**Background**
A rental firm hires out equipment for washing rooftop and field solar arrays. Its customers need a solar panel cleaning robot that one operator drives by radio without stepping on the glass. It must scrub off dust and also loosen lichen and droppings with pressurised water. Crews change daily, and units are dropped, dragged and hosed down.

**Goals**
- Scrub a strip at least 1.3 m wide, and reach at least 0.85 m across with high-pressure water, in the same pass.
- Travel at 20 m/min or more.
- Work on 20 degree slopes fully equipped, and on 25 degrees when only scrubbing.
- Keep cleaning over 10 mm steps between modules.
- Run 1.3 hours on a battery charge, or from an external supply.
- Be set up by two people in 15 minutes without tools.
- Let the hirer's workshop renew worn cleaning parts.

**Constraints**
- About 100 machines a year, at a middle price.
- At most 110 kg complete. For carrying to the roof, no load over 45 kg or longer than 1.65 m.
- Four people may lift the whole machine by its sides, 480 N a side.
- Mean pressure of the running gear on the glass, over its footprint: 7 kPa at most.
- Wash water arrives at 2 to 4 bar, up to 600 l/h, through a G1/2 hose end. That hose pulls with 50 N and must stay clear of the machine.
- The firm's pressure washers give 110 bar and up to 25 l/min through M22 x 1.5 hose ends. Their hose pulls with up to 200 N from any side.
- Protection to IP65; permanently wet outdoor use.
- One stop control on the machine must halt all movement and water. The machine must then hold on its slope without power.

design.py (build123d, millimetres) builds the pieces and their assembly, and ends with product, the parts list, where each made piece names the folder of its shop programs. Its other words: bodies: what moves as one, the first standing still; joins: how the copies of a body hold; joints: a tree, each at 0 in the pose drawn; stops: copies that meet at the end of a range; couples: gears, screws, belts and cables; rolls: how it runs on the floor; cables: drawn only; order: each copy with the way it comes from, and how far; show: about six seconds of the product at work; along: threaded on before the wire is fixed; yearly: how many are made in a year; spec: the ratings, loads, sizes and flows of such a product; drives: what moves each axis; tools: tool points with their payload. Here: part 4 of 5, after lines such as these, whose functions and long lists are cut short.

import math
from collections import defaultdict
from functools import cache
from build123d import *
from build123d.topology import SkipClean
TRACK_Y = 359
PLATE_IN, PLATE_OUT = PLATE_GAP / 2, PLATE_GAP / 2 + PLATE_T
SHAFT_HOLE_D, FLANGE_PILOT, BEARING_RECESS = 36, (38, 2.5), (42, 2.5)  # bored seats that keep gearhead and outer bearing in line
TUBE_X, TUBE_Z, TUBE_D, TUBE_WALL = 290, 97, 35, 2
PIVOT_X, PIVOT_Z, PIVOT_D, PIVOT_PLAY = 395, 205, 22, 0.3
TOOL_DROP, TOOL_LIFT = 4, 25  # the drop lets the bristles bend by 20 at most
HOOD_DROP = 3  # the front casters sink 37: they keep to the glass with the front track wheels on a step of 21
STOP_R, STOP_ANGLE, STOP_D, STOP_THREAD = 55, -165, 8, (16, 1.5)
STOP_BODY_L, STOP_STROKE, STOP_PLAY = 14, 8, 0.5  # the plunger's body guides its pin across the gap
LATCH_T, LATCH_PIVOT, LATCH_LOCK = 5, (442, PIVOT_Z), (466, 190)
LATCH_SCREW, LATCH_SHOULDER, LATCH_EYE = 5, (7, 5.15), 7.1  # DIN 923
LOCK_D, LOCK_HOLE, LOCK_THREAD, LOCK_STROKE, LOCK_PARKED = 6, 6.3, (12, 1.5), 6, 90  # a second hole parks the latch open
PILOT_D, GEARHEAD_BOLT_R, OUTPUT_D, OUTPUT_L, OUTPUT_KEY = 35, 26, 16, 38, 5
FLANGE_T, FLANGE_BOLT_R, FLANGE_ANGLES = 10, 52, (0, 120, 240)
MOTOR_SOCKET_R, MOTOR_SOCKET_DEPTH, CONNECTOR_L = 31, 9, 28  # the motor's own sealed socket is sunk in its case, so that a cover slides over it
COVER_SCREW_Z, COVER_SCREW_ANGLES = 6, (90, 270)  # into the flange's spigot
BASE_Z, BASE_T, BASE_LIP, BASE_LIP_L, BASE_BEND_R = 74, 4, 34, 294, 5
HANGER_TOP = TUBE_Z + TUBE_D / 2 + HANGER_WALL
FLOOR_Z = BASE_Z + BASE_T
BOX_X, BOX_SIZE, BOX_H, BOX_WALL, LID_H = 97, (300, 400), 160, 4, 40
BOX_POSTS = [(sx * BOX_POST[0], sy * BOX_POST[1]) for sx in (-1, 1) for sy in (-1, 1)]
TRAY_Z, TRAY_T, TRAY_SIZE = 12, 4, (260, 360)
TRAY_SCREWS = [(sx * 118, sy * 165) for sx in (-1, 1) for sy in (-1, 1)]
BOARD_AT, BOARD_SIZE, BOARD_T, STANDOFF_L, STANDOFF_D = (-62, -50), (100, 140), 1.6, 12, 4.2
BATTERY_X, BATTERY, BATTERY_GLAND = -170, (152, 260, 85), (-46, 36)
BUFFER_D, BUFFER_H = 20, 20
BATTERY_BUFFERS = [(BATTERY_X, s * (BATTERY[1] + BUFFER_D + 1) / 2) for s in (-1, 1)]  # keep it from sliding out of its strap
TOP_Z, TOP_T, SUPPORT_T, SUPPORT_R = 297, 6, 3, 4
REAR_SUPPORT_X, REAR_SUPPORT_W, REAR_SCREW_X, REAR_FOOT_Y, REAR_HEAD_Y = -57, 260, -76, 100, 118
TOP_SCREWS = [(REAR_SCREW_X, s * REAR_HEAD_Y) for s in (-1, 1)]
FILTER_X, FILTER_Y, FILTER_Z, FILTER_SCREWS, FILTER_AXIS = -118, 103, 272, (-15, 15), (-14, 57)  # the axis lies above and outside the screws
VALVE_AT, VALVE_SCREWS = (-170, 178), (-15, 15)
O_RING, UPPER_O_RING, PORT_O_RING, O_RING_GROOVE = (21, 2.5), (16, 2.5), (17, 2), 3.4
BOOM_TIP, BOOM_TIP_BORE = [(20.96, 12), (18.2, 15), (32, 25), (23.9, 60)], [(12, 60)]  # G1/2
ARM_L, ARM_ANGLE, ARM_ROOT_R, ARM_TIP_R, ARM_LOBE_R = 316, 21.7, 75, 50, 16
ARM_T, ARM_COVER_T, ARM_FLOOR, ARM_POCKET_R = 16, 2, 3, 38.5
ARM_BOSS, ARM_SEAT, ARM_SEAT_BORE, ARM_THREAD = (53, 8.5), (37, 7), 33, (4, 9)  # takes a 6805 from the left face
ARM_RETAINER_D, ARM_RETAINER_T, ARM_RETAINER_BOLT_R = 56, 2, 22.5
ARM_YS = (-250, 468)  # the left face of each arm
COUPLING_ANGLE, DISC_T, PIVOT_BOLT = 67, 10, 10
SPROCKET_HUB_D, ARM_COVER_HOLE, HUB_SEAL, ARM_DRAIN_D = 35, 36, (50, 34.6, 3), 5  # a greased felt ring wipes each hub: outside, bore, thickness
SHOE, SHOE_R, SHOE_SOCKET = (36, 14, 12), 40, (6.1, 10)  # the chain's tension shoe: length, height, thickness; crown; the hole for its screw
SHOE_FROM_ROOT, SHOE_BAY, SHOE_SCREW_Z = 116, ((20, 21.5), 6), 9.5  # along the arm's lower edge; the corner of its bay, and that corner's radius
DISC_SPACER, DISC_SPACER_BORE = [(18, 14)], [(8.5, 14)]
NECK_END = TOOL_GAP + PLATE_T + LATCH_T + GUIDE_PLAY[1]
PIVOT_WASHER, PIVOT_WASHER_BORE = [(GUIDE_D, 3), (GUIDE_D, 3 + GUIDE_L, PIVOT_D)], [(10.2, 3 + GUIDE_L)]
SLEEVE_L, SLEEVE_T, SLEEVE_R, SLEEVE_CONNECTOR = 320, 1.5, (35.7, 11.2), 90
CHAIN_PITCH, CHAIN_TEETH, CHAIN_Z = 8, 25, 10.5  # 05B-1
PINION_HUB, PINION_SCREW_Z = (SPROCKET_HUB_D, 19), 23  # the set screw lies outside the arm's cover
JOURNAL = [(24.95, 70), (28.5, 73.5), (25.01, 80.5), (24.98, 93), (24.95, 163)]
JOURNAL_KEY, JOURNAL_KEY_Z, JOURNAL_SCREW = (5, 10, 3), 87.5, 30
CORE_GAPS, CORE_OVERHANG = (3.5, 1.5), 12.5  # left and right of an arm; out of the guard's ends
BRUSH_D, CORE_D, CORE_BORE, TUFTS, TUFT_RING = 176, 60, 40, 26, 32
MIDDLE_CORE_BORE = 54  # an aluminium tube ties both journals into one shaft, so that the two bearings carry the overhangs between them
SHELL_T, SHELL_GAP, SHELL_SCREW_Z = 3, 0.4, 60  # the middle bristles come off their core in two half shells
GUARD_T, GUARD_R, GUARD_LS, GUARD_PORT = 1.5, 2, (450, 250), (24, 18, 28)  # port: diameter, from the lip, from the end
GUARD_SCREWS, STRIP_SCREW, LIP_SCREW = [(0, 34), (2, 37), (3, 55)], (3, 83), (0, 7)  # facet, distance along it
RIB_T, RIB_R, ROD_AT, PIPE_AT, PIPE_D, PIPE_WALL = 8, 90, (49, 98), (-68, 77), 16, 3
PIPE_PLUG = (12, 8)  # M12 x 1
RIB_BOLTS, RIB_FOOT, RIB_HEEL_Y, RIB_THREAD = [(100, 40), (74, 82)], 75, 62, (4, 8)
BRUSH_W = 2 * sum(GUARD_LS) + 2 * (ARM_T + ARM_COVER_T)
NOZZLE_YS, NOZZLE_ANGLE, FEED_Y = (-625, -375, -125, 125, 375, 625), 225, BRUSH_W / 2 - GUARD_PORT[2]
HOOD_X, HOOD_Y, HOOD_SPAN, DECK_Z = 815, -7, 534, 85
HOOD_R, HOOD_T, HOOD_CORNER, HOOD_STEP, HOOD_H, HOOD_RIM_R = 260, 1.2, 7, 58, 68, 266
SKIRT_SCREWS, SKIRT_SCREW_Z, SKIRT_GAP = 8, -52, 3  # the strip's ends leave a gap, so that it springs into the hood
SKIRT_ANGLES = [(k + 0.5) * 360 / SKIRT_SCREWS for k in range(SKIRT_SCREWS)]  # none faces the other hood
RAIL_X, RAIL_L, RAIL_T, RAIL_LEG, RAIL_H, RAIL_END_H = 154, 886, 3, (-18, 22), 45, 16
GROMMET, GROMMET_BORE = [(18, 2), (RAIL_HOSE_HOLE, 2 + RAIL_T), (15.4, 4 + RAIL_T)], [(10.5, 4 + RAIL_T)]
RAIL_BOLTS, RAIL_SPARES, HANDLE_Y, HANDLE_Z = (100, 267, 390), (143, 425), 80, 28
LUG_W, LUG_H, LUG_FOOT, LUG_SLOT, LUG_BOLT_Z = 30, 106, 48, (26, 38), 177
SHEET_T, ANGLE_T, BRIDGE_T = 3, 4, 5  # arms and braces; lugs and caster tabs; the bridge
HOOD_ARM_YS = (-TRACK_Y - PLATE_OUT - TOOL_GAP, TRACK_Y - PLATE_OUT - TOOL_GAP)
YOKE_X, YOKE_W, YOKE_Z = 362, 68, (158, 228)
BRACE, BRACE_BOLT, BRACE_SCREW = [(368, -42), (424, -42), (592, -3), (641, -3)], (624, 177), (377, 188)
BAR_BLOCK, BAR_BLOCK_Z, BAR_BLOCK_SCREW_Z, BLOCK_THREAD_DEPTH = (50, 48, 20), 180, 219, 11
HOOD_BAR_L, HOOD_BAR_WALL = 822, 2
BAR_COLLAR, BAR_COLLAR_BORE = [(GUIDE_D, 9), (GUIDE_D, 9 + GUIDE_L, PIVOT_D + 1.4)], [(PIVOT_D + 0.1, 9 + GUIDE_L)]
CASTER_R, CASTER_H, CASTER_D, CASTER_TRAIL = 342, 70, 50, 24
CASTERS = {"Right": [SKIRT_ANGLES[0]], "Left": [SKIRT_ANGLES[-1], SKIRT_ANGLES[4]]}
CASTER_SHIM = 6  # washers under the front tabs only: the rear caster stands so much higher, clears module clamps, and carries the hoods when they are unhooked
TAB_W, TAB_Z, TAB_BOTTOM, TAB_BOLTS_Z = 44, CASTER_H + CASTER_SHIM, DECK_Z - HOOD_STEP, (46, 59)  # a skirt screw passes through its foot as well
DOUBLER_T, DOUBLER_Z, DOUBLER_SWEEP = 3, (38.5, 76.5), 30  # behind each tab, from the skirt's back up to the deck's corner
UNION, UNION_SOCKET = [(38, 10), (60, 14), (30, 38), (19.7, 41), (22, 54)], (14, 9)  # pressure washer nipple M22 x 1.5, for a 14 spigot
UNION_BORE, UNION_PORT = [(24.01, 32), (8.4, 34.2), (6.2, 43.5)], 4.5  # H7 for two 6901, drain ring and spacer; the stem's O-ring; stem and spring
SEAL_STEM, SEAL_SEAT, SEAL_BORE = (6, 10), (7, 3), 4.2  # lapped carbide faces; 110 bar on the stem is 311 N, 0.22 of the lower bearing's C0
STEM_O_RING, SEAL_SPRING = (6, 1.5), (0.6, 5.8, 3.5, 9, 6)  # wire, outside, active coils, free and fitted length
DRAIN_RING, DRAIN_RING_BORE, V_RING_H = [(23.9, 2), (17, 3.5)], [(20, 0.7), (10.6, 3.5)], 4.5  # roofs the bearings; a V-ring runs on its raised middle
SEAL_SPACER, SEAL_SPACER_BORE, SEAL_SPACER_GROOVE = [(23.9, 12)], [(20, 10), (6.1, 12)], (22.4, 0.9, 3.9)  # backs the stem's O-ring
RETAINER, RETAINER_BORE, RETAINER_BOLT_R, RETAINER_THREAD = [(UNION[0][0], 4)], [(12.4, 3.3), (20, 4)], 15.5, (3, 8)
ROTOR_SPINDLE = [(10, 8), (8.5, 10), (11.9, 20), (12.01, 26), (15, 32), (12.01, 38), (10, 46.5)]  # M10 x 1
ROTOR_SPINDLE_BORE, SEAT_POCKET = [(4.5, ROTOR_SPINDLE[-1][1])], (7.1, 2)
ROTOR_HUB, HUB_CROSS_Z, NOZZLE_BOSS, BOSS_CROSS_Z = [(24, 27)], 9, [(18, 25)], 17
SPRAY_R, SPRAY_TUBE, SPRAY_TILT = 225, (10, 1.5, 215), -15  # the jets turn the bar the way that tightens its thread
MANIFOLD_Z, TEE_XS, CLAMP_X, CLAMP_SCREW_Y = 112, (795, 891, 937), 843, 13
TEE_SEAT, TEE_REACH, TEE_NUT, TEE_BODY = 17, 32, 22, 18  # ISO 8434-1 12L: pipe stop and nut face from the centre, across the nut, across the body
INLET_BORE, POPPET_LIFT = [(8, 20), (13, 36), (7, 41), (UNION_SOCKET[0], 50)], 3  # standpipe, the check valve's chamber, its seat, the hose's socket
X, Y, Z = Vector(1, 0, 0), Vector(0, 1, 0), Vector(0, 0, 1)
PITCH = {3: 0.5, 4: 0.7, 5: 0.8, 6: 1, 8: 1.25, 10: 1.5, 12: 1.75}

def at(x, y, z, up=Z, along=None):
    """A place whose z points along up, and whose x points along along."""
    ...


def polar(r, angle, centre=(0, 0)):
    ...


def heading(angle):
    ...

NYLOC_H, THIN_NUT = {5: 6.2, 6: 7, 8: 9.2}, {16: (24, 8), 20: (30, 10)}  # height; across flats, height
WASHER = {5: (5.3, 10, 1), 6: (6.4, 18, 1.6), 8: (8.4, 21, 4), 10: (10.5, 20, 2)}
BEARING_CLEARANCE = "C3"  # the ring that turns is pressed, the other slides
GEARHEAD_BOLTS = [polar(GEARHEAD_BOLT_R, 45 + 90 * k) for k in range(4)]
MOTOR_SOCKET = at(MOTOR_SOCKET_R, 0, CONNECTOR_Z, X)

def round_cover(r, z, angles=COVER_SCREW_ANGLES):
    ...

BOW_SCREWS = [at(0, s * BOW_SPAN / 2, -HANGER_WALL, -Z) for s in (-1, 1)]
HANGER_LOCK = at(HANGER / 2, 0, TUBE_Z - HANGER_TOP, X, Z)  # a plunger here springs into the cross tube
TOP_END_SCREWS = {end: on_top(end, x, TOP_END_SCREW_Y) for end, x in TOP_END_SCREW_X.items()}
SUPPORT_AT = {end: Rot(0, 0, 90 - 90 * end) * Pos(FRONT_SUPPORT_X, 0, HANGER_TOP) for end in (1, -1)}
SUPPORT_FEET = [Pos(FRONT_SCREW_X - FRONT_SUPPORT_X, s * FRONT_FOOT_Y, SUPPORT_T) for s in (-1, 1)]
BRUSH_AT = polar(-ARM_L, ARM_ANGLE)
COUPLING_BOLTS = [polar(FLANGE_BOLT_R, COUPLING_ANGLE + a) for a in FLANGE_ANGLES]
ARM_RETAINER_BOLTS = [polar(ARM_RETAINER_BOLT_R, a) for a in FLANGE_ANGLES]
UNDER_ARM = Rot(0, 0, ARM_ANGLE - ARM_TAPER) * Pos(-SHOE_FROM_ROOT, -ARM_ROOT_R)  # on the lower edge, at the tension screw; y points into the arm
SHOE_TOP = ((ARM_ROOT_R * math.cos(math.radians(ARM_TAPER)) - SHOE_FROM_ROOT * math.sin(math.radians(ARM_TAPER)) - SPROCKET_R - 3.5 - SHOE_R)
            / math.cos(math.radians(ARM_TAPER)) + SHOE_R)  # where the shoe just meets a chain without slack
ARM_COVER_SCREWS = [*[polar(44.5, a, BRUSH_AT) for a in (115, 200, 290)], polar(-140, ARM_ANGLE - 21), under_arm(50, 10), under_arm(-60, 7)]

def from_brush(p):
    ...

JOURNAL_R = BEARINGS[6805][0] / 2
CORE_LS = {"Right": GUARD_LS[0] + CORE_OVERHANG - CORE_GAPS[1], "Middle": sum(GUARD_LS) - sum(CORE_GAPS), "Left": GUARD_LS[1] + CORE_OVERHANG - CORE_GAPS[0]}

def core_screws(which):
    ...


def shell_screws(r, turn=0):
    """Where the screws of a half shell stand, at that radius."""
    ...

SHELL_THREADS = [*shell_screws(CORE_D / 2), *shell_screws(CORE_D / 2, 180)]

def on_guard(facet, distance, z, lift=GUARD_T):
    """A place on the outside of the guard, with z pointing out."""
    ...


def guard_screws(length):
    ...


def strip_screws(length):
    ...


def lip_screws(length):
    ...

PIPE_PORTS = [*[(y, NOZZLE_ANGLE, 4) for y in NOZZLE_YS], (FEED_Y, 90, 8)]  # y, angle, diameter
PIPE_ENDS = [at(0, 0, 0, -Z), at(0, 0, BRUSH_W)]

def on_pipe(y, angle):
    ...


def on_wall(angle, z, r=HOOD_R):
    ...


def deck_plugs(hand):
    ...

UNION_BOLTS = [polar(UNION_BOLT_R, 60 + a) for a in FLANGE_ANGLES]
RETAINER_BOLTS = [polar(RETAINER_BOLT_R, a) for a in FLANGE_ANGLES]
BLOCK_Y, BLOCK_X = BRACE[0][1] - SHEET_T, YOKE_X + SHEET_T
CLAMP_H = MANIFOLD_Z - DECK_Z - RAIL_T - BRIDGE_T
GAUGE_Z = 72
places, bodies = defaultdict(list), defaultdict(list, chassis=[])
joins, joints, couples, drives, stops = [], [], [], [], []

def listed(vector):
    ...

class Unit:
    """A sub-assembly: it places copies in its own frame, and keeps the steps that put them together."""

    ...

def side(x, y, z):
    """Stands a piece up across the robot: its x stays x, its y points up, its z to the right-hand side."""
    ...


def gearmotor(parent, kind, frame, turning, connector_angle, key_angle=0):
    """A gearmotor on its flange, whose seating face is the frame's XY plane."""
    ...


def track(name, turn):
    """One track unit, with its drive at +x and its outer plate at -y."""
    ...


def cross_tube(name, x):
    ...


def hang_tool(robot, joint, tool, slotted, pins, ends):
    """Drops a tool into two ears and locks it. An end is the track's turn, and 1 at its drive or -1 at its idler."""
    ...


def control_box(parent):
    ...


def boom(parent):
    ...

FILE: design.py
def central_unit(tubes):
    unit = Unit("central unit")
    base = unit.put("Base plate", Pos(0, 0, BASE_Z))
    ends = [Rot(0, 0, turn) * Pos(TUBE_X, 0, HANGER_TOP) for turn in (0, 180)]
    for end, way, cross in zip(ends, (X, -X), tubes):
        hanger = unit.put("Hanger", end, way, 10)
        joins.extend([[hanger, base, "weld"], [hanger, cross, "rests"]])  # TIG, stitched along the lip
    for end in ends:
        unit.put("Carry bow", end * Rot(0, 0, 90), Z, 10)
        unit.fasten("Countersunk screw M4x12", [end * spot for spot in BOW_SCREWS], 60)
    unit.put("Front support", SUPPORT_AT[1], -X, 45)
    unit.fasten("Button screw M5x8", [SUPPORT_AT[1] * foot for foot in SUPPORT_FEET])
    unit.put("Rear support", Pos(REAR_SUPPORT_X, 0, FLOOR_Z) * Rot(0, 0, 180), Z, 10)
    feet = [(REAR_SCREW_X, s * REAR_FOOT_Y) for s in (-1, 1)]
    unit.fasten("Button screw M5x16", [at(x, y, BASE_Z, -Z) for x, y in feet])
    unit.step([unit.copy("Nyloc nut M5", at(x, y, FLOOR_Z + SUPPORT_T)) for x, y in feet], path=[[0, 0, 12], [-60, 0, 0], [0, 0, 60]])
    unit.take(control_box(unit), Z, 230)
    unit.fasten("Hexagon bolt M6x16", [at(BOX_X + x, y, BASE_Z, -Z) for x, y in BOX_POSTS])
    unit.each("Battery buffer", [at(x, y, FLOOR_Z, -Z) for x, y in BATTERY_BUFFERS], Z, 10)
    unit.fasten("Button screw M5x10", [at(x, y, BASE_Z, -Z) for x, y in BATTERY_BUFFERS])
    battery = unit.put("Battery", Pos(BATTERY_X, 0, FLOOR_Z), Z, 200)
    joins.append([unit.put("Battery strap", Pos(BATTERY_X, 0, FLOOR_Z), in_place="tied"), battery, "tie"])  # drawn tight by a buckle
    unit.put("Water valve", Pos(*VALVE_AT, FLOOR_Z), Z, 10)
    unit.fasten("Button screw M4x10", [at(VALVE_AT[0] + x, VALVE_AT[1], BASE_Z, -Z) for x in VALVE_SCREWS])
    unit.put("Tail support", SUPPORT_AT[-1], path=[[0, 0, 10], [5, 0, 0], [0, 0, 60]])
    unit.fasten("Button screw M5x8", [SUPPORT_AT[-1] * foot for foot in SUPPORT_FEET])
    unit.take(boom(unit), Z, 50)
    unit.fasten("Button screw M5x16", [at(x, y, TOP_Z + TOP_T) for x, y in TOP_SCREWS])
    for x, y in TOP_SCREWS:
        unit.put("Nyloc nut M5", at(x, y, TOP_Z - SUPPORT_T, -Z), path=[[0, 0, -8], [-14, 0, 0], [0, 0, -60], [-200, 0, 0]])
    for end, spots in TOP_END_SCREWS.items():
        heads = [Pos(0, 0, TOP_Z) * spot for spot in spots]
        unit.fasten("Countersunk screw M6x20", heads)
        nuts = [unit.copy("Nyloc nut M6", head * at(0, 0, -TOP_T - SUPPORT_T, -Z)) for head in heads]
        unit.step(nuts, path=[listed(-12 * heads[0].z_axis.direction), [0, 0, -40], [end * 80, 0, 0]])
    return unit, [end * HANGER_LOCK for end in ends]


MOTOR_PHASE, BRUSH_PHASE = ARM_ANGLE + 90, ARM_ANGLE + 90 + 180 / CHAIN_TEETH  # where the sprockets meet the chain's rollers
BRUSH_X, BRUSH_Z = BRUSH_AT[0] - PIVOT_X, BRUSH_AT[1] + PIVOT_Z
ARM_W = ARM_T + ARM_COVER_T


def carrier_arm(module, y, driven):
    """One arm, with its journal, coupling disc and the two ribs beside it. Its z runs to the right."""
    unit = module.sub("drive arm" if driven else "idle arm", side(-PIVOT_X, y, PIVOT_Z))
    tip = Pos(*BRUSH_AT, 0)
    arm = unit.put("Carrier arm", Pos())
    inner, _ = unit.bearing(6805, tip, -Z, 12, "brush", module.body)
    unit.put("Arm retainer", tip * Pos(0, 0, -ARM_RETAINER_T), -Z, 5)
    unit.fasten("Countersunk screw M3x8", [tip * at(x, y, -ARM_RETAINER_T, -Z) for x, y in ARM_RETAINER_BOLTS])
    spun = tip * Rot(0, 0, BRUSH_PHASE)
    foot = spun * Pos(0, 0, -JOURNAL[1][1])
    journal = unit.put("Brush journal", foot, -Z, 95, "brush")
    joins.append([inner, journal, "press"])
    if driven:
        unit.put("Key 5x10", foot * at(JOURNAL_R + JOURNAL_KEY[0] - JOURNAL_KEY[2], 0, JOURNAL_KEY_Z, X, Z), heading(BRUSH_PHASE), 6, "brush")
        wheel = unit.put("Brush sprocket", spun, Z, 85, "brush")
        pinion = unit.put("Motor sprocket", Rot(0, 0, MOTOR_PHASE), Z, 25, "brush motor")
        chain = unit.put("Chain", Rot(0, 0, ARM_ANGLE) * Pos(-ARM_L / 2, 0, CHAIN_Z), in_place="wound")
        couples.append({"follows": "brush", "drive": "brush motor", "between": [wheel, pinion], "belt": chain})
        unit.put("Chain shoe", UNDER_ARM * Pos(0, SHOE_TOP - SHOE[1], SHOE_SCREW_Z - SHOE[2] / 2), Z, 20)
        edge = UNDER_ARM * at(0, 0, SHOE_SCREW_Z, -Y)
        unit.fasten("Nut M6", [edge])
        unit.fasten("Hexagon bolt M6x65", [edge * Pos(0, 0, 65 + SHOE[1] - SHOE_TOP - SHOE_SOCKET[1])])
        lid = unit.sub("cover", Pos(0, 0, ARM_T))
        cover = lid.put("Arm cover", Pos())
        joins.extend([seal, cover, "glue"] for seal in lid.each("Hub seal", [Pos(x, y, -HUB_SEAL[2]) for x, y in ((0, 0), BRUSH_AT)], -Z, 5))
        unit.take(lid, Z, 80)
    else:
        unit.put("Journal spacer", tip * Pos(0, 0, ARM_SEAT[1]), Z, 85, "brush")
        unit.put("Arm cover", Pos(0, 0, ARM_T), Z, 80)
        joins.append([unit.put("Arm plug", Pos(0, 0, -4), -Z, 8), arm, "press"])
    unit.fasten("Button screw M4x8", [at(x, y, ARM_W) for x, y in ARM_COVER_SCREWS])
    unit.put("Guard rib", tip * Pos(0, 0, ARM_W), Z, 10)
    unit.put("Guard rib", tip * Pos(0, 0, -RIB_T), -Z, 10)
    unit.fasten("Cap screw M6x45", [at(*from_brush(p), ARM_W + RIB_T) for p in RIB_BOLTS])
    unit.fasten("Nyloc nut M6", [at(*from_brush(p), -RIB_T, -Z) for p in RIB_BOLTS], 14)
    if driven:
        flange = at(0, 0, 0, -Z, heading(COUPLING_ANGLE))
        motor, parts, face = gearmotor(unit, "Brush", flange, "brush motor", SLEEVE_CONNECTOR, COUPLING_ANGLE - MOTOR_PHASE)
        drives.append({"joint": "brush motor", "by": parts, "rated": 8.6, "peak": 17, "speed": 1200})
        unit.take(motor, -Z, 40)
        unit.fasten("Set screw M5x8", [Rot(0, 0, MOTOR_PHASE) * at(0, OUTPUT_D / 2 + 8, PINION_SCREW_Z, Y)], body="brush motor")
    unit.each("Disc spacer", [Pos(x, y, ARM_W) for x, y in COUPLING_BOLTS], Z, 10)
    disc_z = ARM_W + DISC_SPACER[0][1] + DISC_T
    disc = unit.put("Coupling disc", Pos(0, 0, disc_z - DISC_T), Z, 10)
    bush = unit.put("Pivot bush", Pos(0, 0, disc_z), Z, 10)
    neck = disc_z + NECK_END + PIVOT_WASHER[-1][1]
    unit.put("Pivot washer", at(0, 0, neck, -Z), Z, 5)
    unit.fasten("Cap screw M10x40", [at(0, 0, neck)])
    heads = [at(x, y, disc_z) for x, y in COUPLING_BOLTS]
    unit.fasten("Cap screw M8x65" if driven else "Cap screw M8x50", heads[1:])
    if not driven:
        unit.fasten("Dome nut M8", [at(x, y, 0, -Z) for x, y in COUPLING_BOLTS[1:]], 16)
    else:
        unit.fasten("Nyloc nut M8", [at(x, y, -FLANGE_T, -Z) for x, y in COUPLING_BOLTS[1:]], 16)
        unit.put("Motor sleeve", flange * Pos(0, 0, FLANGE_T), -Z, SLEEVE_L)
        unit.fasten("Button screw M4x5", [flange * spot for spot in round_cover(SLEEVE_R[0] + SLEEVE_T, FLANGE_T + COVER_SCREW_Z)])
        unit.fasten("Motor connector", [flange * face * MOTOR_SOCKET], 20)
        unit.put("Cross shaft", at(*COUPLING_BOLTS[0], -FLANGE_T, -Z), -Z, SLEEVE_L + 5)
        unit.fasten("Cap screw M8x65", heads[:1])
    return unit, disc, bush, unit.frame * at(*COUPLING_BOLTS[0], 0, -Z)


def brush_module():
    unit = Unit("brush module", body="brush pivot")
    unit.hinge("brush pivot", (-PIVOT_X, 0, PIVOT_Z), Y, "chassis", range=[-TOOL_DROP, TOOL_LIFT], holds_by="load")
    unit.hinge("brush motor", (-PIVOT_X, ARM_YS[0], PIVOT_Z), Y)
    unit.hinge("brush", (BRUSH_X, 0, BRUSH_Z), Y)
    end = BRUSH_W / 2

    def across(y, x=0, z=0):
        return side(BRUSH_X + x, y, BRUSH_Z + z)

    def segment(which, y, way):
        place = across(y) * Rot(0, 0, BRUSH_PHASE) * at(0, 0, 0, -way.Y * Z, X)
        if which == "Middle":
            unit.put("Middle brush core", place, way, 75, "brush")
            for half in (place, place * Rot(0, 0, 180)):
                unit.put("Middle bristles", half, half.x_axis.direction, 35, "brush")
                unit.fasten("Button screw M5x8", [half * spot for spot in shell_screws(CORE_D / 2 + SHELL_T)], 70, "brush")
        else:
            unit.step([unit.copy(f"{which} brush core", place, "brush"), unit.copy(f"{which} bristles", place, "brush")], way, 75)
        return [place * at(22, 0, z, X) for z in core_screws(which)]

    right_arm, right_disc, right_bush, _ = carrier_arm(unit, ARM_YS[0], True)
    unit.take(right_arm)
    screws = segment("Middle", ARM_YS[0] + CORE_GAPS[0], Y)
    unit.put("Guard rod", across(end, *ROD_AT), -Y, 1000)
    seam = ARM_YS[0] + GUARD_LS[0]
    for y in (seam, seam + RIB_T):
        unit.put("Guard rib", across(y), Y, 540)
    left_arm, left_disc, left_bush, top_bolt = carrier_arm(unit, ARM_YS[1], False)
    unit.take(left_arm, Y, 310)
    unit.fasten("Cap screw M8x65", [top_bolt])
    screws += segment("Right", ARM_YS[0] - ARM_W - CORE_GAPS[1], -Y) + segment("Left", ARM_YS[1] + CORE_GAPS[0], Y)
    unit.fasten("Cap screw M6x30", screws, 100, "brush")
    for s in (-1, 1):
        unit.put("Guard rib", across(end if s > 0 else RIB_T - end), s * Y, 30)
        unit.put("Washer M6", at(BRUSH_X + ROD_AT[0], s * end, BRUSH_Z + ROD_AT[1], s * Y), s * Y, 5)
        unit.fasten("Hexagon bolt M6x16", [at(BRUSH_X + ROD_AT[0], s * (end + WASHER[6][2]), BRUSH_Z + ROD_AT[1], s * Y)])
    line = across(end, *PIPE_AT)
    pipe = unit.put("Spray pipe", line, Y, BRUSH_W + 5)
    unit.fasten("Pipe plug", [line * spot for spot in PIPE_ENDS])
    for y, angle, _ in PIPE_PORTS:
        spot = line * on_pipe(y, angle)
        clip = [unit.copy(piece, spot) for piece in (["Feed saddle"] if y == FEED_Y else ["Nozzle saddle", "Nozzle cap"])]
        joins.append([unit.step(clip, spot.z_axis.direction, 22)[0], pipe, "snap"])  # a strap latches round the pipe
    for size, y, length in (("Short", end, GUARD_LS[1]), ("Short", seam + GUARD_LS[1], GUARD_LS[1]), ("Long", seam, GUARD_LS[0]), ("Long", GUARD_LS[0] - end, GUARD_LS[0])):
        sheet = unit.sub(f"guard at {y:g}", across(y))
        sheet.put(f"{size} guard", Pos())
        sheet.fasten("Button screw M4x8", lip_screws(length))
        sheet.fasten("Nut M4", [spot * at(0, 0, -GUARD_T, -Z) for spot in lip_screws(length)])
        unit.take(sheet, Vector(0.15, 0, 1), 25)
        unit.put(f"{size} strip brush", across(y), (across(0) * on_guard(*STRIP_SCREW, 0)).x_axis.direction, 30)
        unit.fasten("Button screw M4x8", [across(y) * spot for spot in (*guard_screws(length), *strip_screws(length))])
    return unit, (right_disc, left_disc), (right_bush, left_bush)


def spray_hood(module, name, hand):
    """One hood with its rotary union, spray bar, skirt and casters. Its z = 0 is the deck."""
    unit = module.sub(f"{name.lower()} hood", Pos(HOOD_X, HOOD_Y + hand * HOOD_SPAN / 2, DECK_Z))
    rotor = unit.hinge(f"{name.lower()} rotor", (0, 0, 0), Z, holds_by="load")
    shell = unit.put(f"{name} hood", Pos())
    for angle in CASTERS[name]:
        doubler = unit.put("Wall doubler", Pos(0, 0, -DECK_Z) * Rot(0, 0, angle - DOUBLER_SWEEP / 2), path=[listed(-10 * heading(angle)), [0, 0, -HOOD_H]])
        joins.append([doubler, shell, "weld"])  # spot-welded in two rows, before the hood is polished
    union = unit.sub("union", Pos(0, 0, -UNION[0][1]))
    union.put("Union housing", Pos())
    stem_top = UNION_BORE[2][1] - SEAL_SPRING[-1]
    union.put("Seal spring", Pos(0, 0, stem_top), -Z, 45)
    union.put("Stem O-ring", Pos(0, 0, (UNION_BORE[0][1] + UNION_BORE[1][1]) / 2), -Z, 36)
    union.put("Seal spacer", Pos(0, 0, UNION_BORE[0][1] - SEAL_SPACER[0][1]), -Z, 35)
    union.put("Rotary seal", Pos(0, 0, stem_top - SEAL_STEM[1]), -Z, 40)
    shaft = union.sub("spindle", Pos(0, 0, -ROTOR_SPINDLE[2][1]))
    spindle = shaft.put("Rotor spindle", Pos(), body=rotor)
    lower = shaft.bearing(6901, Pos(0, 0, ROTOR_SPINDLE[2][1]), -Z, 30, rotor, module.body)
    shaft.put("Bearing spacer", Pos(0, 0, ROTOR_SPINDLE[3][1]), Z, 36)
    upper = shaft.bearing(6901, Pos(0, 0, ROTOR_SPINDLE[4][1]), Z, 30, rotor, module.body)
    joins.extend([inner, spindle, "press"] for inner, _ in (lower, upper))
    shaft.put("Drain ring", Pos(0, 0, ROTOR_SPINDLE[5][1]), Z, 12)
    joins.append([shaft.put("V-ring", Pos(0, 0, ROTOR_SPINDLE[5][1] + DRAIN_RING[-1][1]), Z, 8, rotor), spindle, "press"])
    joins.append([shaft.put("Seal seat", Pos(0, 0, ROTOR_SPINDLE[-1][1] - SEAT_POCKET[1]), Z, 5, rotor), spindle, "glue"])
    union.take(shaft, -Z, 42)
    union.put("Bearing retainer", Pos(0, 0, -RETAINER[0][1]), -Z, 20)
    union.fasten("Countersunk screw M3x10", [at(x, y, -RETAINER[0][1], -Z) for x, y in RETAINER_BOLTS])
    unit.take(union, Z, 45)
    unit.fasten("Hexagon bolt M5x12", [at(x, y, UNION[1][1] - UNION[0][1]) for x, y in UNION_BOLTS])
    unit.fasten("Nyloc nut M5", [at(x, y, -HOOD_T, -Z) for x, y in UNION_BOLTS], 30)
    unit.fasten("Button screw M6x10", [at(x, y, 0) for x, y in deck_plugs(hand)])
    unit.fasten("Nyloc nut M6", [at(x, y, -HOOD_T, -Z) for x, y in deck_plugs(hand)], HOOD_H)
    nut = Pos(0, 0, UNION[-1][1] - UNION[0][1] - 12)
    unit.step([unit.copy("Hose nut", nut), unit.copy("Hose ferrule", nut * Pos(0, 0, 12))], Z, 16)

    bar = unit.sub("spray bar", Pos(0, 0, ROTOR_SPINDLE[1][1] - ROTOR_SPINDLE[2][1] - UNION[0][1] - ROTOR_HUB[0][1] + HUB_CROSS_Z), rotor)
    hub = bar.put("Rotor hub", Pos(0, 0, -HUB_CROSS_Z))
    tips = [Rot(0, 0, turn) * Pos(SPRAY_R, 0, 0) * Rot(SPRAY_TILT, 0, 0) * Rot(0, 0, 180) * Pos(0, 0, -BOSS_CROSS_Z) for turn in (0, 180)]
    for tip, way in zip(tips, (X, -X)):
        pipe = bar.put("Spray arm", at(6 * way.X, 0, 0, way), way, 12)
        joins.extend([[pipe, hub, "weld"], [bar.put("Nozzle boss", tip, way, 12), pipe, "weld"]])  # TIG
    bar.fasten("Fan nozzle", [tip * at(0, 0, 0, -Z) for tip in tips])
    unit.take(bar, -Z, 45)

    washer = WASHER[10][2]
    for angle in CASTERS[name]:
        shim = CASTER_SHIM if heading(angle).X > 0 else 0
        leg = unit.sub(f"caster at {angle}", Pos(*polar(CASTER_R, angle), CASTER_SHIM - shim - DECK_Z))
        swivel = leg.hinge(f"caster {len(places['Caster top']) + 1}", (0, 0, CASTER_H), Z, holds_by="load")
        wheel = leg.hinge(f"{swivel} wheel", (-CASTER_TRAIL, 0, CASTER_D / 2), Y, swivel)
        leg.put("Caster tab", Rot(0, 0, angle) * Pos(HOOD_R - CASTER_R, 0, shim - CASTER_SHIM))
        for z in reversed(range(0, shim, washer)):
            leg.put("Washer M10", Pos(0, 0, CASTER_H + z), -Z, 10)
        leg.step([leg.copy("Caster top", Pos()), leg.copy("Caster fork", Pos(), swivel), leg.copy("Caster wheel", at(-CASTER_TRAIL, -10.4, CASTER_D / 2, Y), wheel)], -Z, 10)
        leg.fasten("Washer M10", [at(0, 0, CASTER_H + shim + ANGLE_T)])
        leg.fasten("Cap screw M10x25" if shim else "Cap screw M10x16", [at(0, 0, CASTER_H + shim + ANGLE_T + washer)])
        unit.take(leg, heading(angle), 15)
        unit.fasten("Button screw M5x16", [on_wall(angle, z - DECK_Z, HOOD_R - HOOD_T - DOUBLER_T - 0.05) * at(0, 0, 0, -Z) for z in TAB_BOLTS_Z])
        unit.fasten("Nyloc nut M5", [on_wall(angle, z - DECK_Z, HOOD_R + ANGLE_T) for z in TAB_BOLTS_Z])
    unit.put("Skirt", Pos(), -Z, 40)
    unit.fasten("Hexagon bolt M5x8", [on_wall(a, SKIRT_SCREW_Z) for a in SKIRT_ANGLES if a not in CASTERS[name]])
    unit.fasten("Hexagon bolt M5x12", [on_wall(a, SKIRT_SCREW_Z, HOOD_R + ANGLE_T) for a in CASTERS[name]])
    return unit


GAUGE_WAY, KNOB_WAY = Vector(0, 1, 0.2).normalized(), Vector(0, 0.55, 1).normalized()


def pipework(module):
    unit = module.sub("pipework", Pos(0, HOOD_Y, MANIFOLD_Z))
    x0, x1, x2 = TEE_XS

    def fit(piece, tee, x, way, along=None, extras=()):
        seat = at(x + TEE_SEAT * way.X, TEE_SEAT * way.Y, TEE_SEAT * way.Z, way, along)
        name, *parts = unit.step([unit.copy(piece, seat), *[unit.copy(part, seat * spot) for part, spot in extras]], way, TEE_SEAT)
        joins.append([name, tee, "crimp"])  # the tee's nut drives a cutting ring into the pipe, and can be undone
        joins.extend([part, name, "press"] for part in parts)
        return name

    first = unit.put("Tee", Pos(x0, 0, 0))
    joins.append([unit.put("Tee post", Pos(x0, 0, -CLAMP_H), -Z, 10), first, "weld"])  # TIG, on the bare body
    seat = Pos(x0, 0, TEE_SEAT)
    inlet, poppet = unit.step([unit.copy("Pressure inlet", seat), unit.copy("Inlet poppet", seat, "inlet valve")], Z, TEE_SEAT)
    unit.hinge("inlet valve", seat.position, -Z, type="slide", range=[0, POPPET_LIFT], holds_by=[inlet, poppet])  # its own spring shuts it
    joins.append([inlet, first, "crimp"])
    fit("Needle valve", first, x0, -X, KNOB_WAY, [("Valve knob", at(32, 0, 47, X))])
    pipe = fit("Long manifold pipe", first, x0, X)
    second = unit.put("Tee", at(x1, 0, 0, GAUGE_WAY, X), X, TEE_SEAT)
    fit("Gauge case", second, x1, GAUGE_WAY, X.cross(GAUGE_WAY), [("Gauge dial", at(14, 0, GAUGE_Z, X)), ("Gauge pointer", at(16, 0, GAUGE_Z, X))])
    third = unit.put("Branch tee", at(x2, 0, 0, -X, Y), X, TEE_SEAT)
    joins.extend([[pipe, second, "crimp"], [third, second, "crimp"]])
    for way in (-Y, Y):
        fit("Hose tail", third, x2, way)
    return unit, pipe

def manifold(module):
    """The pipework on its bridge."""
    unit, top = module.sub("manifold"), MANIFOLD_Z - CLAMP_H
    bridge = unit.put("Manifold bridge", Pos(HOOD_X, HOOD_Y, top - BRIDGE_T))
    joins.extend([nut, bridge, "weld"] for nut in unit.fasten("Nut M6", [at(CLAMP_X, HOOD_Y + s * CLAMP_SCREW_Y, top) for s in (-1, 1)]))  # TIG tacks
    lower = unit.put("Pipe clamp", Pos(CLAMP_X, HOOD_Y, top), Z, 10)
    pipes, pipe = pipework(unit)
    unit.take(pipes, Z, 25)
    unit.fasten("Hexagon bolt M8x12", [at(TEE_XS[0], HOOD_Y, top - BRIDGE_T, -Z)])
    upper = unit.put("Pipe clamp", at(CLAMP_X, HOOD_Y, MANIFOLD_Z + CLAMP_H, -Z), Z, 15)
    joins.extend([[upper, pipe, "clamp"], [lower, pipe, "clamp"]])
    unit.fasten("Cap screw M6x35", [at(CLAMP_X, HOOD_Y + s * CLAMP_SCREW_Y, MANIFOLD_Z + CLAMP_H - 6) for s in (-1, 1)])
    return unit


def hood_module():
    unit = Unit("hood module", body="hood pivot")
    unit.hinge("hood pivot", (PIVOT_X, 0, PIVOT_Z), -Y, "chassis", range=[-HOOD_DROP, TOOL_LIFT], holds_by="load")
    rails, top = (HOOD_X - RAIL_X, HOOD_X + RAIL_X), DECK_Z + RAIL_T
    unit.take(spray_hood(unit, "Right", -1))
    unit.put("Hood rail", Pos(rails[0], HOOD_Y, DECK_Z) * Rot(0, 0, 180), Z, 10)
    unit.put("Hose grommet", at(rails[0] - RAIL_LEG[1] - GROMMET[0][1], HOOD_Y, MANIFOLD_Z, X), -X, 10)
    unit.put("Hood rail", Pos(rails[1], HOOD_Y, DECK_Z), Z, 10)
    unit.take(spray_hood(unit, "Left", 1), Y, 20)
    unit.put("Hood handle", at(rails[1] + RAIL_LEG[1], HOOD_Y, DECK_Z + HANDLE_Z, X, Z), X, 10)
    unit.fasten("Button screw M6x12", [at(rails[1] + RAIL_LEG[1] - RAIL_T, HOOD_Y + s * HANDLE_Y, DECK_Z + HANDLE_Z, -X) for s in (-1, 1)])
    unit.each("Rail lug", [Pos(x, y, top) * Rot(0, 0, turn) for x in rails for y, turn in ((HOOD_ARM_YS[0], 0), (HOOD_ARM_YS[1] - SHEET_T, 180))], Z, 10)
    unit.take(manifold(unit), Z, 60)
    bolts = [(x, y) for x in rails for y in (0, *RAIL_BOLTS, *[-y for y in RAIL_BOLTS])]
    doubled = {0: BRIDGE_T, -RAIL_BOLTS[2]: ANGLE_T, RAIL_BOLTS[1]: ANGLE_T}  # the bridge or a lug lies on the rail
    unit.fasten("Hexagon bolt M6x16", [at(x, HOOD_Y + y, top + doubled.get(y, 0)) for x, y in bolts])
    unit.step([unit.copy("Nyloc nut M6", at(x, HOOD_Y + y, DECK_Z - HOOD_T * bool(y), -Z)) for x, y in bolts], path=[[0, 0, -14], [0, 15, 0], [0, 0, -HOOD_H]])

    yoke = unit.sub("yoke")
    start = HOOD_ARM_YS[0] + BLOCK_Y - BAR_BLOCK[2]
    bar, arms = yoke.put("Hood bar", at(PIVOT_X, start, PIVOT_Z, Y)), []
    for y in HOOD_ARM_YS:
        fork = yoke.sub(f"arm at {y:g}", Pos(0, y, 0))
        arms.append(fork.put("Hood arm", Pos()))
        fork.put("Bar block", side(BLOCK_X, BLOCK_Y, BAR_BLOCK_Z), X, 10)
        fork.fasten("Button screw M6x12", [at(YOKE_X, BLOCK_Y - BAR_BLOCK[2] / 2, BAR_BLOCK_SCREW_Z, -X)])
        fork.put("Arm brace", Pos(), Z, 70)
        fork.fasten("Hexagon bolt M5x12", [at(BRACE_SCREW[0], BRACE[0][1], BRACE_SCREW[1], Y)])
        fork.fasten("Button screw M6x16", [side(BRACE_BOLT[0], -2 * SHEET_T, BRACE_BOLT[1])])
        fork.fasten("Nyloc nut M6", [at(BRACE_BOLT[0], 0, BRACE_BOLT[1], Y)], 12)
        yoke.take(fork, Y, start + HOOD_BAR_L - y + YOKE_W + 5)
        yoke.fasten("Set screw M6x12", [at(PIVOT_X, y + BLOCK_Y - BAR_BLOCK[2] / 2, PIVOT_Z + PIVOT_D / 2 + 12)])
        yoke.put("Bar spacer", at(PIVOT_X, y, PIVOT_Z, Y), Y, start + HOOD_BAR_L - y + 5)
        collar = at(PIVOT_X, y + NECK_END + BAR_COLLAR[-1][1], PIVOT_Z, -Y, Z)
        yoke.put("Bar collar", collar, Y, start + HOOD_BAR_L - y)
        yoke.fasten("Set screw M5x8", [collar * at(PIVOT_D / 2 + 8, 0, BAR_COLLAR[0][1] / 2, X)])
    for y, way in ((start, -Y), (start + HOOD_BAR_L, Y)):
        joins.append([yoke.put("Bar plug", at(PIVOT_X, y, PIVOT_Z, way), way, 15), bar, "press"])
    unit.take(yoke, Z, 70)
    for y, s in ((HOOD_ARM_YS[0], -1), (HOOD_ARM_YS[1] - SHEET_T, 1)):
        unit.fasten("Button screw M6x16", [at(x, y + s * SHEET_T, LUG_BOLT_Z, s * Y) for x in rails])
        unit.fasten("Nyloc nut M6", [at(x, y - s * ANGLE_T, LUG_BOLT_Z, -s * Y) for x in rails], 12)
    return unit, arms, (bar, bar)


def bolt_track(robot, s):
    faces = [at(x, s * (TRACK_Y + PLATE_OUT), TUBE_Z, s * Y) for x in (-TUBE_X, TUBE_X)]
    robot.fasten("Washer M10", faces)
    robot.fasten("Hexagon bolt M10x140", [face * Pos(0, 0, WASHER[10][2]) for face in faces])


robot = Unit("robot")
robot.take(track("right", 0))
cross_tubes = []
for name, x in (("front tube", TUBE_X), ("rear tube", -TUBE_X)):
    weldment, cross = cross_tube(name, x)
    robot.take(weldment, Y, 10)
    cross_tubes.append(cross)
bolt_track(robot, -1)
robot.take(track("left", 180), Y, 30)
bolt_track(robot, 1)
centre, locks = central_unit(cross_tubes)
robot.take(centre, Z, 120)
# These plungers stay on the hangers, drawn back, when the central unit is lifted off; here they go on after it
robot.fasten("Thin nut M16x1.5", locks)
robot.fasten("Stop plunger", [spot * Pos(0, 0, THIN_NUT[16][1]) for spot in locks], 24)
# Both tools lie on the glass, which moves their pivots. The brush sinks into its bristles; the hoods reach their lower stop only where the glass falls away by 37.
hang_tool(robot, "brush pivot", *brush_module(), ends=((0, -1), (180, 1)))
hang_tool(robot, "hood pivot", *hood_module(), ends=((0, 1), (180, -1)))


# ---------------------------------------------------------------- pieces
ALU, ALU_SHEET, ALU_TUBE = "aluminium 6061-T6", "aluminium 5052-H32", "aluminium 6063-T6"
STAINLESS, STAINLESS_BAR, ACETAL = "stainless steel 304", "stainless steel 303", "acetal (POM)"
BLACK, BLACK_PAINT, BLUE, GREY = "black plastic", "black paint", "#0f4fd0 plastic", "#a9adb0 paint"
BLACK_ANODISED, POLISHED, BRISTLE = "black anodised", "chrome", "#1245e0 plastic"
STANDARDS = {"Cap screw": "ISO4762", "Button screw": "ISO7380", "Countersunk screw": "ISO10642", "Set screw": "ISO4026", "Hexagon bolt": "ISO4017", "Nut": "ISO4032",
             "Nyloc nut": "ISO7040", "Dome nut": "DIN1587", "Thin nut": "ISO4035"}
TRACK_MOTOR = "brushless DC motor 24 V 200 W 3000 rpm IP65, with 50:1 planetary gearhead, Hall sensors, spring brake 1 N m and sealed M16 socket"
BRUSH_MOTOR = "brushless DC motor 24 V 200 W 3000 rpm IP65, with 15:1 planetary gearhead, Hall sensors and sealed M16 socket"
FILTER = "water filter 10 bar, 100 micron, with one inlet and two outlets for 10 mm tube"
BRUSHES = {which: f"roller brush segment {BRUSH_D} x {length:.0f}, soft nylon bristles on a plastic core" for which, length in CORE_LS.items()}
INDEX_PLUNGER = "index plunger M16 x 1.5 with rest position, pin 8, stroke 8, stainless"
SELECTOR = "changeover switch 1-0-2, break before make, 32 V 100 A, for a 22 mm hole, IP66"
NOZZLE = "clip-on deflector nozzle for 16 mm pipe, fan 130 degrees, with strap and O-ring, 1.6 l/min at 3 bar"
LATCH_PLUNGER = "index plunger M12 x 1.5 for sheet, pin 6, stroke 6, spring-loaded, stainless"
CASTER = "swivel castor 50, bolt hole M10, 40 kg"
HOSE_END = "crimped hose end DN6 with hand nut M22 x 1.5 and O-ring spigot 14, 250 bar"
NEEDLE_VALVE = "needle valve with check valve, 12 mm standpipe and 10 mm push-in inlet, 250 bar"
PRESSURE_INLET = "inlet nipple M22 x 1.5 with spring-loaded check valve and 12 mm standpipe, 250 bar"
GAUGE = "pressure gauge 63, 0 to 160 bar, glycerine-filled"


def made(material, finish=None, **more):
    return {"material": material, "finish": finish or ("aluminium" if "aluminium" in material else "stainless steel"), **more}


def bought(name, finish, grams, *threads, **more):
    return {"bought": name, "finish": finish, "grams": grams, **({"threads": list(threads)} if threads else {}), **more}


def male(d, start, end, pitch=None):
    return {"male": True, "d": d, "pitch": pitch or PITCH[d], "from": listed(start), "to": listed(end)}


def female(d, start, end, pitch=None):
    return {**male(d, start, end, pitch), "male": False}


def strip_threads(length):
    return [female(4, (spot * Pos(0, 0, -GUARD_T)).position, (spot * Pos(0, 0, -GUARD_T - 8)).position) for spot in strip_screws(length)]


SKIRT_THREADS = [female(5, *[on_wall(a, SKIRT_SCREW_Z, HOOD_R - HOOD_T - depth).position for depth in (0, 7)]) for a in SKIRT_ANGLES]
ENCLOSURE_THREADS = [*[female(6, (x, y, z0), (x, y, z1)) for x, y in BOX_POSTS for z0, z1 in ((0, 16), (BOX_H, BOX_H - 18))],
                     *[female(5, (x, y, TRAY_Z), (x, y, BOX_WALL)) for x, y in TRAY_SCREWS]]
GEARHEAD_THREADS = [female(5, (x, y, 0), (x, y, 14)) for x, y in GEARHEAD_BOLTS]
MOTOR_THREAD = female(16, MOTOR_SOCKET.position, (MOTOR_SOCKET * Pos(0, 0, -MOTOR_SOCKET_DEPTH)).position, 1.5)
PIECES = {
    "Inner plate": made(ALU_SHEET),
    "Outer plate": made(ALU_SHEET),
    "Drive wheel": made(ALU),
    "Idler wheel": made(ALU, BLACK_ANODISED),
    "Drive shaft": made(STAINLESS_BAR),
    "Drive sleeve": made(STAINLESS_BAR),
    "Shaft cap": made(STAINLESS_BAR),
    "Bearing housing": made(ALU),
    "Idler axle": made(STAINLESS_BAR),
    "Idler spacer": made(ALU),
    "Tension block": made(ALU),
    "Roller axle": made(STAINLESS_BAR),
    "Support roller": made(ACETAL, BLACK),
    "Centre roller": made(ACETAL, BLACK),
    "Plate spacer": made(ALU),
    "Tube sleeve": made(ALU),
    "Cross tube": made(ALU_TUBE),
    "Tube plug": made(ALU),
    "Side grip": made(ALU_TUBE, BLACK_ANODISED),
    "Grip bracket": made(ALU, BLACK_ANODISED),
    "Latch": made(STAINLESS),
    "Stop peg": made(STAINLESS_BAR),
    "Motor flange": made(ALU),
    "Motor cover": made("PVC", BLUE),
    "Cover cap": made("PVC", BLUE),
    "Cover ring": made(ACETAL, BLACK),
    "Track belt": bought("endless toothed belt 2220 x 95, pitch 20, steel cord, with guide lugs and block tread", "black rubber", 3470, material="rubber"),
    "Track gearhead": bought(TRACK_MOTOR, "steel", 1900, *GEARHEAD_THREADS),
    "Track motor": bought(TRACK_MOTOR, BLACK_PAINT, 2450, MOTOR_THREAD),
    "Track output shaft": bought(TRACK_MOTOR, "steel", 150),
    "Motor connector": bought("cable plug with coupling ring M16 x 1.5 and face seal, 3 power and 7 signal contacts, 20 A, IP67", "nickel", 30,
                              male(16, (0, 0, 0), (0, 0, 2 - MOTOR_SOCKET_DEPTH), 1.5)),
    "Eye bolt": bought("eye bolt DIN 580 M8, stainless", "stainless steel", 55, male(8, (0, 0, 0), (0, 0, -13))),
    "Shoulder screw": bought("shoulder screw DIN 923 M5 x 5, stainless", "stainless steel", 4, male(LATCH_SCREW, (0, 0, -LATCH_SHOULDER[1]), (0, 0, -LATCH_SHOULDER[1] - 6))),
    "Latch plunger": bought(LATCH_PLUNGER, "stainless steel", 15, male(LOCK_THREAD[0], (0, 0, 0), (0, 0, -LATCH_T), LOCK_THREAD[1])),
    "Latch pin": bought(LATCH_PLUNGER, "stainless steel", 30),
    "Stop plunger": bought(INDEX_PLUNGER, BLACK, 60, male(STOP_THREAD[0], (0, 0, 0), (0, 0, -STOP_BODY_L), STOP_THREAD[1])),
    "Clinch nut": {"bought": "CLINCH M6", "finish": "stainless steel"},
    "Washer M10": {"bought": "ISO7089 M10", "finish": "stainless steel", "material": STAINLESS},
    "Washer M8": bought("thick washer DIN 7349 M8, stainless", "stainless steel", 9),
    "Key 6x28": bought("parallel key DIN 6885 A 6 x 6 x 28, stainless", "steel", 7),

    "Base plate": made(ALU_SHEET),
    "Hanger": made(ALU_TUBE),
    "Carry bow": made(ALU_SHEET, BLACK_ANODISED),
    "Rear support": made(ALU_SHEET, BLACK_PAINT),
    "Filter bracket": made(ALU_SHEET, BLACK_PAINT),
    "Front support": made(ALU_SHEET, BLACK_PAINT),
    "Tail support": made(ALU_SHEET, BLACK_PAINT),
    "Top plate": made(ALU_SHEET, BLACK_PAINT),
    "Mounting tray": made(ALU_SHEET),
    "Lid gasket": made("foam", "black rubber"),
    "Controller board": made("FR4", "green plastic"),
    "Swivel spindle": made(STAINLESS_BAR),
    "Swivel head": made(ALU, BLACK_ANODISED),
    "Swivel cap": made(STAINLESS_BAR),
    "Boom nipple": made(STAINLESS_BAR),
    "Boom tube": made(ALU_TUBE, BLACK_ANODISED),
    "Boom tip": made(STAINLESS_BAR),
    "Enclosure": bought("enclosure base 400 x 300 x 160, polycarbonate with brass inserts and sealing tongue, IP66, drilled to order", BLACK_PAINT, 1900, *ENCLOSURE_THREADS, material="PC"),
    "Enclosure lid": bought("enclosure lid 400 x 300 x 40, polycarbonate, with gasket groove", BLACK_PAINT, 850, material="PC"),
    **{piece: bought(f"rubber buffer {BUFFER_D} x {BUFFER_H}, M5 insert", "black rubber", 12, female(5, (0, 0, 0), (0, 0, -8)), material="rubber")
       for piece in ("Lid buffer", "Battery buffer")},
    "Standoff": {"bought": f"STANDOFF M3x{STANDOFF_L}"},
    "Motor driver": bought("brushless motor driver 24 V 10 A, 20 A peak, 50 V at most, with Hall inputs and enable input", BLACK_ANODISED, 290),
    "Contactor": bought("contactor 24 V coil 4 W, 80 A", BLACK, 330),
    "Fuse holder": bought("MIDI fuse 60 A 32 V in its holder", BLACK, 70),
    "Fuse block": bought("fuse block with one feed stud and five blade fuses 20 A 32 V", BLACK, 95),
    "Minus bar": bought("bus bar with 8 studs, 100 A", BLACK, 95),
    "Brake chopper": bought("brake chopper module for a 24 V bus, switching at 30 V, 20 A", BLACK, 60),
    "Brake resistor": bought("braking resistor 3.3 ohm 100 W, aluminium-housed, with thermal cut-out", "aluminium", 240),
    "Control fuse": bought("blade fuse 7.5 A 32 V in its holder", BLACK, 20),
    "Main switch": bought(SELECTOR, BLACK, 130, male(22, (0, 0, -BOX_WALL), (0, 0, 8), 1.5)),
    "Switch knob": bought(SELECTOR, BLACK, 12),
    "Radio receiver": bought("radio receiver 2.4 GHz 5 V 0.3 W, serial output, with aerial", GREY, 45),
    "Standard socket": bought("rectangular socket 27 x 27, 3 power contacts 20 A and 7 signal contacts, M20 panel housing, IP67", GREY, 55, male(20, (0, 0, 0), (0, 0, -12), 1.5)),
    "Angled plug": bought("rectangular plug 27 x 27, 3 power contacts 20 A and 7 signal contacts, angled hood with gland", GREY, 75),
    "Socket cap": bought("protective cap 27 x 27", GREY, 20),
    "Power socket": bought("rectangular socket 60 x 43, 2 contacts, 70 A, with flange gasket, IP65", GREY, 170),
    "Washer M5": {"bought": "NYLON M5"},
    "Power plug": bought("rectangular plug 60 x 43, 2 contacts, 70 A, side-entry hood with gland", GREY, 200),
    "Power cap": bought("protective cap 60 x 43", GREY, 90),
    "Start button": bought("push button switch 22 mm, contact 24 V 2 A, IP67, lit by a bare green LED of 10 mA without resistor", "#6fb59c plastic", 30, male(22, (0, 0, 0), (0, 0, -14), 1.5)),
    "Stop button": bought("emergency stop switch 22 mm, latching, two positive-opening contacts, 24 V 6 A, IP67", "red plastic", 55, male(22, (0, 0, 0), (0, 0, -14), 1.5)),
    "Vent": bought("pressure vent with membrane M20 x 1.5, IP67", BLACK, 20, male(20, (0, 0, 0), (0, 0, -12), 1.5)),
    "Lock nut M20": bought("lock nut M20 x 1.5", "nickel", 7, female(20, (0, 0, 0), (0, 0, 5), 1.5)),
    "Lock nut M22": bought("lock nut M22 x 1.5", "nickel", 8, female(22, (0, 0, 0), (0, 0, 5), 1.5)),
    "Battery": bought("LiFePO4 battery 25.6 V 20 Ah, 60 A and 100 A for 10 s, IP65, with protection board and thermistor", BLACK, 5500),
    "Battery strap": bought("webbing strap 25 x 800 with buckle", "black fabric", 45, material="fabric"),
    "Filter head": bought(FILTER, "#1a7fe0 plastic", 130, *[female(5, (x, 0, 0), (x, 0, 12)) for x in FILTER_SCREWS],
                          female(42, (-22, *FILTER_AXIS), (-10, *FILTER_AXIS), 2)),
    "Filter bowl": bought(FILTER, "white plastic", 70, male(42, (0, 0, 10), (0, 0, 0), 2)),
    "Water valve": bought("solenoid water valve 24 V 8 W, 10 bar, 10 mm push-in ports, IP65", BLACK, 320, *[female(4, (x, 0, 0), (x, 0, 8)) for x in VALVE_SCREWS]),
    "Swivel elbow": bought("push-in elbow M12 x 1.5 for 10 mm tube", "nickel", 30, male(12, (0, 0, 0), (0, 0, -9), 1.5)),
    **{piece: {"bought": "ORING %gx%g" % size, "material": "rubber EPDM"}
       for piece, size in (("O-ring", O_RING), ("Upper O-ring", UPPER_O_RING), ("Port O-ring", PORT_O_RING), ("Stem O-ring", STEM_O_RING))},
    "Hose coupling": bought("hose nipple G1/2", BLACK, 15, female(BOOM_TIP[0][0], (0, 0, 0), (0, 0, 15), 1.814)),

    "Carrier arm": made(ALU),
    "Arm cover": made(ALU_SHEET),
    "Arm retainer": made(STAINLESS),
    "Coupling disc": made(ALU_SHEET),
    "Disc spacer": made(ALU),
    "Pivot bush": made(STAINLESS_BAR),
    "Pivot washer": made(STAINLESS_BAR),
    "Chain shoe": made(ACETAL, BLACK),
    "Hub seal": made("felt", "grey fabric"),
    "Cross shaft": made(ALU),
    "Motor sleeve": made("PP", BLUE),
    "Brush journal": made(STAINLESS_BAR),
    "Journal spacer": made(STAINLESS_BAR),
    "Long guard": made(ALU_SHEET),
    "Short guard": made(ALU_SHEET),
    "Guard rib": made(ALU_SHEET),
    "Guard rod": made(ALU),
    "Spray pipe": made(ALU_TUBE),
    "Brush gearhead": bought(BRUSH_MOTOR, "steel", 1700, *GEARHEAD_THREADS),
    "Brush motor": bought(BRUSH_MOTOR, BLACK_PAINT, 2150, MOTOR_THREAD),
    "Brush output shaft": bought(BRUSH_MOTOR, "steel", 150),
    "Motor sprocket": bought("sprocket 05B-1, 25 teeth, bore 16 with keyway and set screw hole, stainless", "stainless steel", 150,
                             female(5, (0, PINION_HUB[0] / 2, PINION_SCREW_Z), (0, OUTPUT_D / 2, PINION_SCREW_Z))),
    "Brush sprocket": bought("sprocket 05B-1, 25 teeth, hub turned and bored 25 with a 5 keyway to order, stainless", "stainless steel", 90),
    "Chain": bought("roller chain 05B-1, 104 links, nickel-plated steel, greased", "steel", 150),
    "Arm plug": bought(f"blanking plug for a {FLANGE_PILOT[0]} mm hole, polyethylene", BLACK, 5, material="PE"),
    "Key 5x10": bought("parallel key DIN 6885 A 5 x 5 x 10, stainless", "steel", 2),
    "Right brush core": bought(BRUSHES["Right"], GREY, 1050),
    "Right bristles": bought(BRUSHES["Right"], BRISTLE, 500),
    "Middle brush core": bought(f"brush roller core {CORE_D} x {CORE_LS['Middle']:.0f}, aluminium tube with two hubs, for half shells", "aluminium", 1680,
                                *[female(5, spot.position, (spot * Pos(0, 0, (MIDDLE_CORE_BORE - CORE_D) / 2)).position) for spot in SHELL_THREADS]),
    "Middle bristles": bought(f"roller brush half shell {BRUSH_D} x {CORE_LS['Middle'] - 8:.0f}, soft nylon bristles", BRISTLE, 390),
    "Left brush core": bought(BRUSHES["Left"], GREY, 620),
    "Left bristles": bought(BRUSHES["Left"], BRISTLE, 280),
    "Long strip brush": bought("strip brush 450 x 64, nylon in an aluminium back", BRISTLE, 130, *strip_threads(GUARD_LS[0])),
    "Short strip brush": bought("strip brush 250 x 64, nylon in an aluminium back", BRISTLE, 75, *strip_threads(GUARD_LS[1])),
    "Nozzle saddle": bought(NOZZLE, BLACK, 9, male(14, (0, 0, 24), (0, 0, 31), 1.5), material="PP"),
    "Nozzle cap": bought(NOZZLE, "#e2261c plastic", 4, female(14, (0, 0, 24), (0, 0, 31), 1.5)),
    "Feed saddle": bought("saddle clip for 16 mm pipe, with strap, O-ring and 10 mm push-in port", BLACK, 12, material="PP"),
    "Pipe plug": bought("screw plug M12 x 1 with sealing ring", BLACK, 3, male(PIPE_PLUG[0], (0, 0, 0), (0, 0, -PIPE_PLUG[1]), 1)),
    "Washer M6": bought("washer ISO 7093 M6, stainless", "stainless steel", 3),

    "Right hood": made(STAINLESS, POLISHED),
    "Left hood": made(STAINLESS, POLISHED),
    "Hood rail": made(STAINLESS),
    "Rail lug": made(STAINLESS),
    "Hood arm": made(STAINLESS),
    "Arm brace": made(STAINLESS),
    "Bar block": made(ALU, BLACK_ANODISED),
    "Hood bar": made(STAINLESS),
    "Bar spacer": made(ACETAL, BLACK),
    "Bar collar": made(STAINLESS_BAR),
    "Caster tab": made(STAINLESS),
    "Wall doubler": made(STAINLESS),
    "Union housing": made(STAINLESS_BAR),
    "Bearing retainer": made(STAINLESS_BAR),
    "Bearing spacer": made(STAINLESS_BAR),
    "Seal spacer": made(STAINLESS_BAR),
    "Drain ring": made(STAINLESS_BAR),
    "Seal spring": made(STAINLESS),
    "Rotor spindle": made(STAINLESS_BAR),
    "Rotor hub": made(STAINLESS),
    "Spray arm": made(STAINLESS),
    "Nozzle boss": made(STAINLESS),
    "Manifold bridge": made(STAINLESS),
    "Tee post": made(STAINLESS),
    "Long manifold pipe": made(STAINLESS),
    "Bar plug": bought("ribbed end plug for round tube 22 x 2, polyethylene", BLACK, 2, material="PE"),
    "Hose grommet": bought("grommet for a 14 mm hole in 3 mm sheet, bore 10.5", "black rubber", 1, material="rubber"),
    "Skirt": bought("strip brush 37 high, nylon in a steel back, rolled to a ring of 518", BLACK, 380, *SKIRT_THREADS, material="PA6"),
    "Caster top": bought(CASTER, "zinc steel", 60, female(10, (0, 0, CASTER_H), (0, 0, CASTER_H - 14))),
    "Caster fork": bought(CASTER, "zinc steel", 85),
    "Caster wheel": bought(CASTER, "#33373a rubber", 35),
    "Hood handle": bought("bow handle 160, polyamide, M6 inserts", BLACK, 95, *[female(6, (0, y, 0), (0, y, 14)) for y in (-HANDLE_Y, HANDLE_Y)]),
    "Rotary seal": bought("swivel seal stem 6 x 4.2 x 10, silicon carbide, lapped, 275 bar at 2,000 rpm", "steel", 0.45),
    "Seal seat": bought("swivel seal seat 7 x 4.2 x 3, silicon carbide, lapped, 275 bar at 2,000 rpm", "steel", 0.23),
    "V-ring": bought("V-ring VA 10", "black rubber", 0.3, material="rubber"),
    "Fan nozzle": bought("fan nozzle 25 degrees, size 025, 5.7 l/min at 100 bar, M10 x 1, hardened stainless", "stainless steel", 9, male(10, (0, 0, 0), (0, 0, -7), 1)),
    "Hose nut": bought(HOSE_END, BLACK, 55, female(22, (0, 0, 0), (0, 0, 16), 1.5)),
    "Hose ferrule": bought(HOSE_END, "stainless steel", 40),
    "Hose tail": bought("crimped hose end DN6 with 12 mm standpipe, 250 bar", "zinc steel", 70),
    "Tee": bought("cutting-ring tee ISO 8434-1 12L, stainless, 250 bar", "stainless steel", 120, material="stainless steel 316"),
    "Branch tee": bought("cutting-ring tee ISO 8434-1 12L with standpipe branch, 250 bar", "zinc steel", 110),
    "Pipe clamp": bought("pipe clamp half for 12 mm, holes 26 apart, polypropylene", BLACK, 12),
    "Pressure inlet": bought(PRESSURE_INLET, "brass", 85),
    "Inlet poppet": bought(PRESSURE_INLET, "stainless steel", 5),
    "Needle valve": bought(NEEDLE_VALVE, "nickel", 140),
    "Valve knob": bought(NEEDLE_VALVE, "#0b7f86 plastic", 8),
    "Gauge case": bought(GAUGE, "stainless steel", 220),
    "Gauge dial": bought(GAUGE, "white paint", 8),
    "Gauge pointer": bought(GAUGE, BLACK_PAINT, 1),
}
for piece in places:
    kind, _, size = piece.rpartition(" ")
    if kind in STANDARDS:
        PIECES[piece] = {"bought": f"{STANDARDS[kind]} {size}", "finish": "stainless steel", "material": STAINLESS}
    elif kind in ("Inner ring", "Outer ring"):
        PIECES[piece] = {"bought": f"BEARING {size}", "clearance": BEARING_CLEARANCE, "finish": "stainless steel", "material": "stainless steel 420"}
    elif "bought" not in PIECES[piece]:
        PIECES[piece]["folder"] = piece.lower().replace(" ", "_")

# ---------------------------------------------------------------- cables and hoses
RED, CABLE, TUBE = "red plastic", "black rubber", "#0a78e6 plastic"


def cable(d, finish, *stations):
    """Runs between two places whose z points along it, through the points between. A body's name carries the stations after it."""
    body, route = "chassis", []
    for station in stations:
        if isinstance(station, str):
            body = station
        else:
            route.append((body, station))
    points = [s.position if isinstance(s, Location) else Vector(s) for _, s in route]
    ways = [(b - a).normalized() + (c - b).normalized() for a, b, c in zip(points, points[1:], points[2:])]
    ways = [route[0][1].z_axis.direction, *ways, -route[-1][1].z_axis.direction]
    return {"d": d, "finish": finish, "through": [[body, listed(p), listed(way.normalized())] for (body, _), p, way in zip(route, points, ways)]}


def port(copy, spot):
    piece, _, number = copy.rpartition("-")
    return places[piece][int(number) - 1] * spot
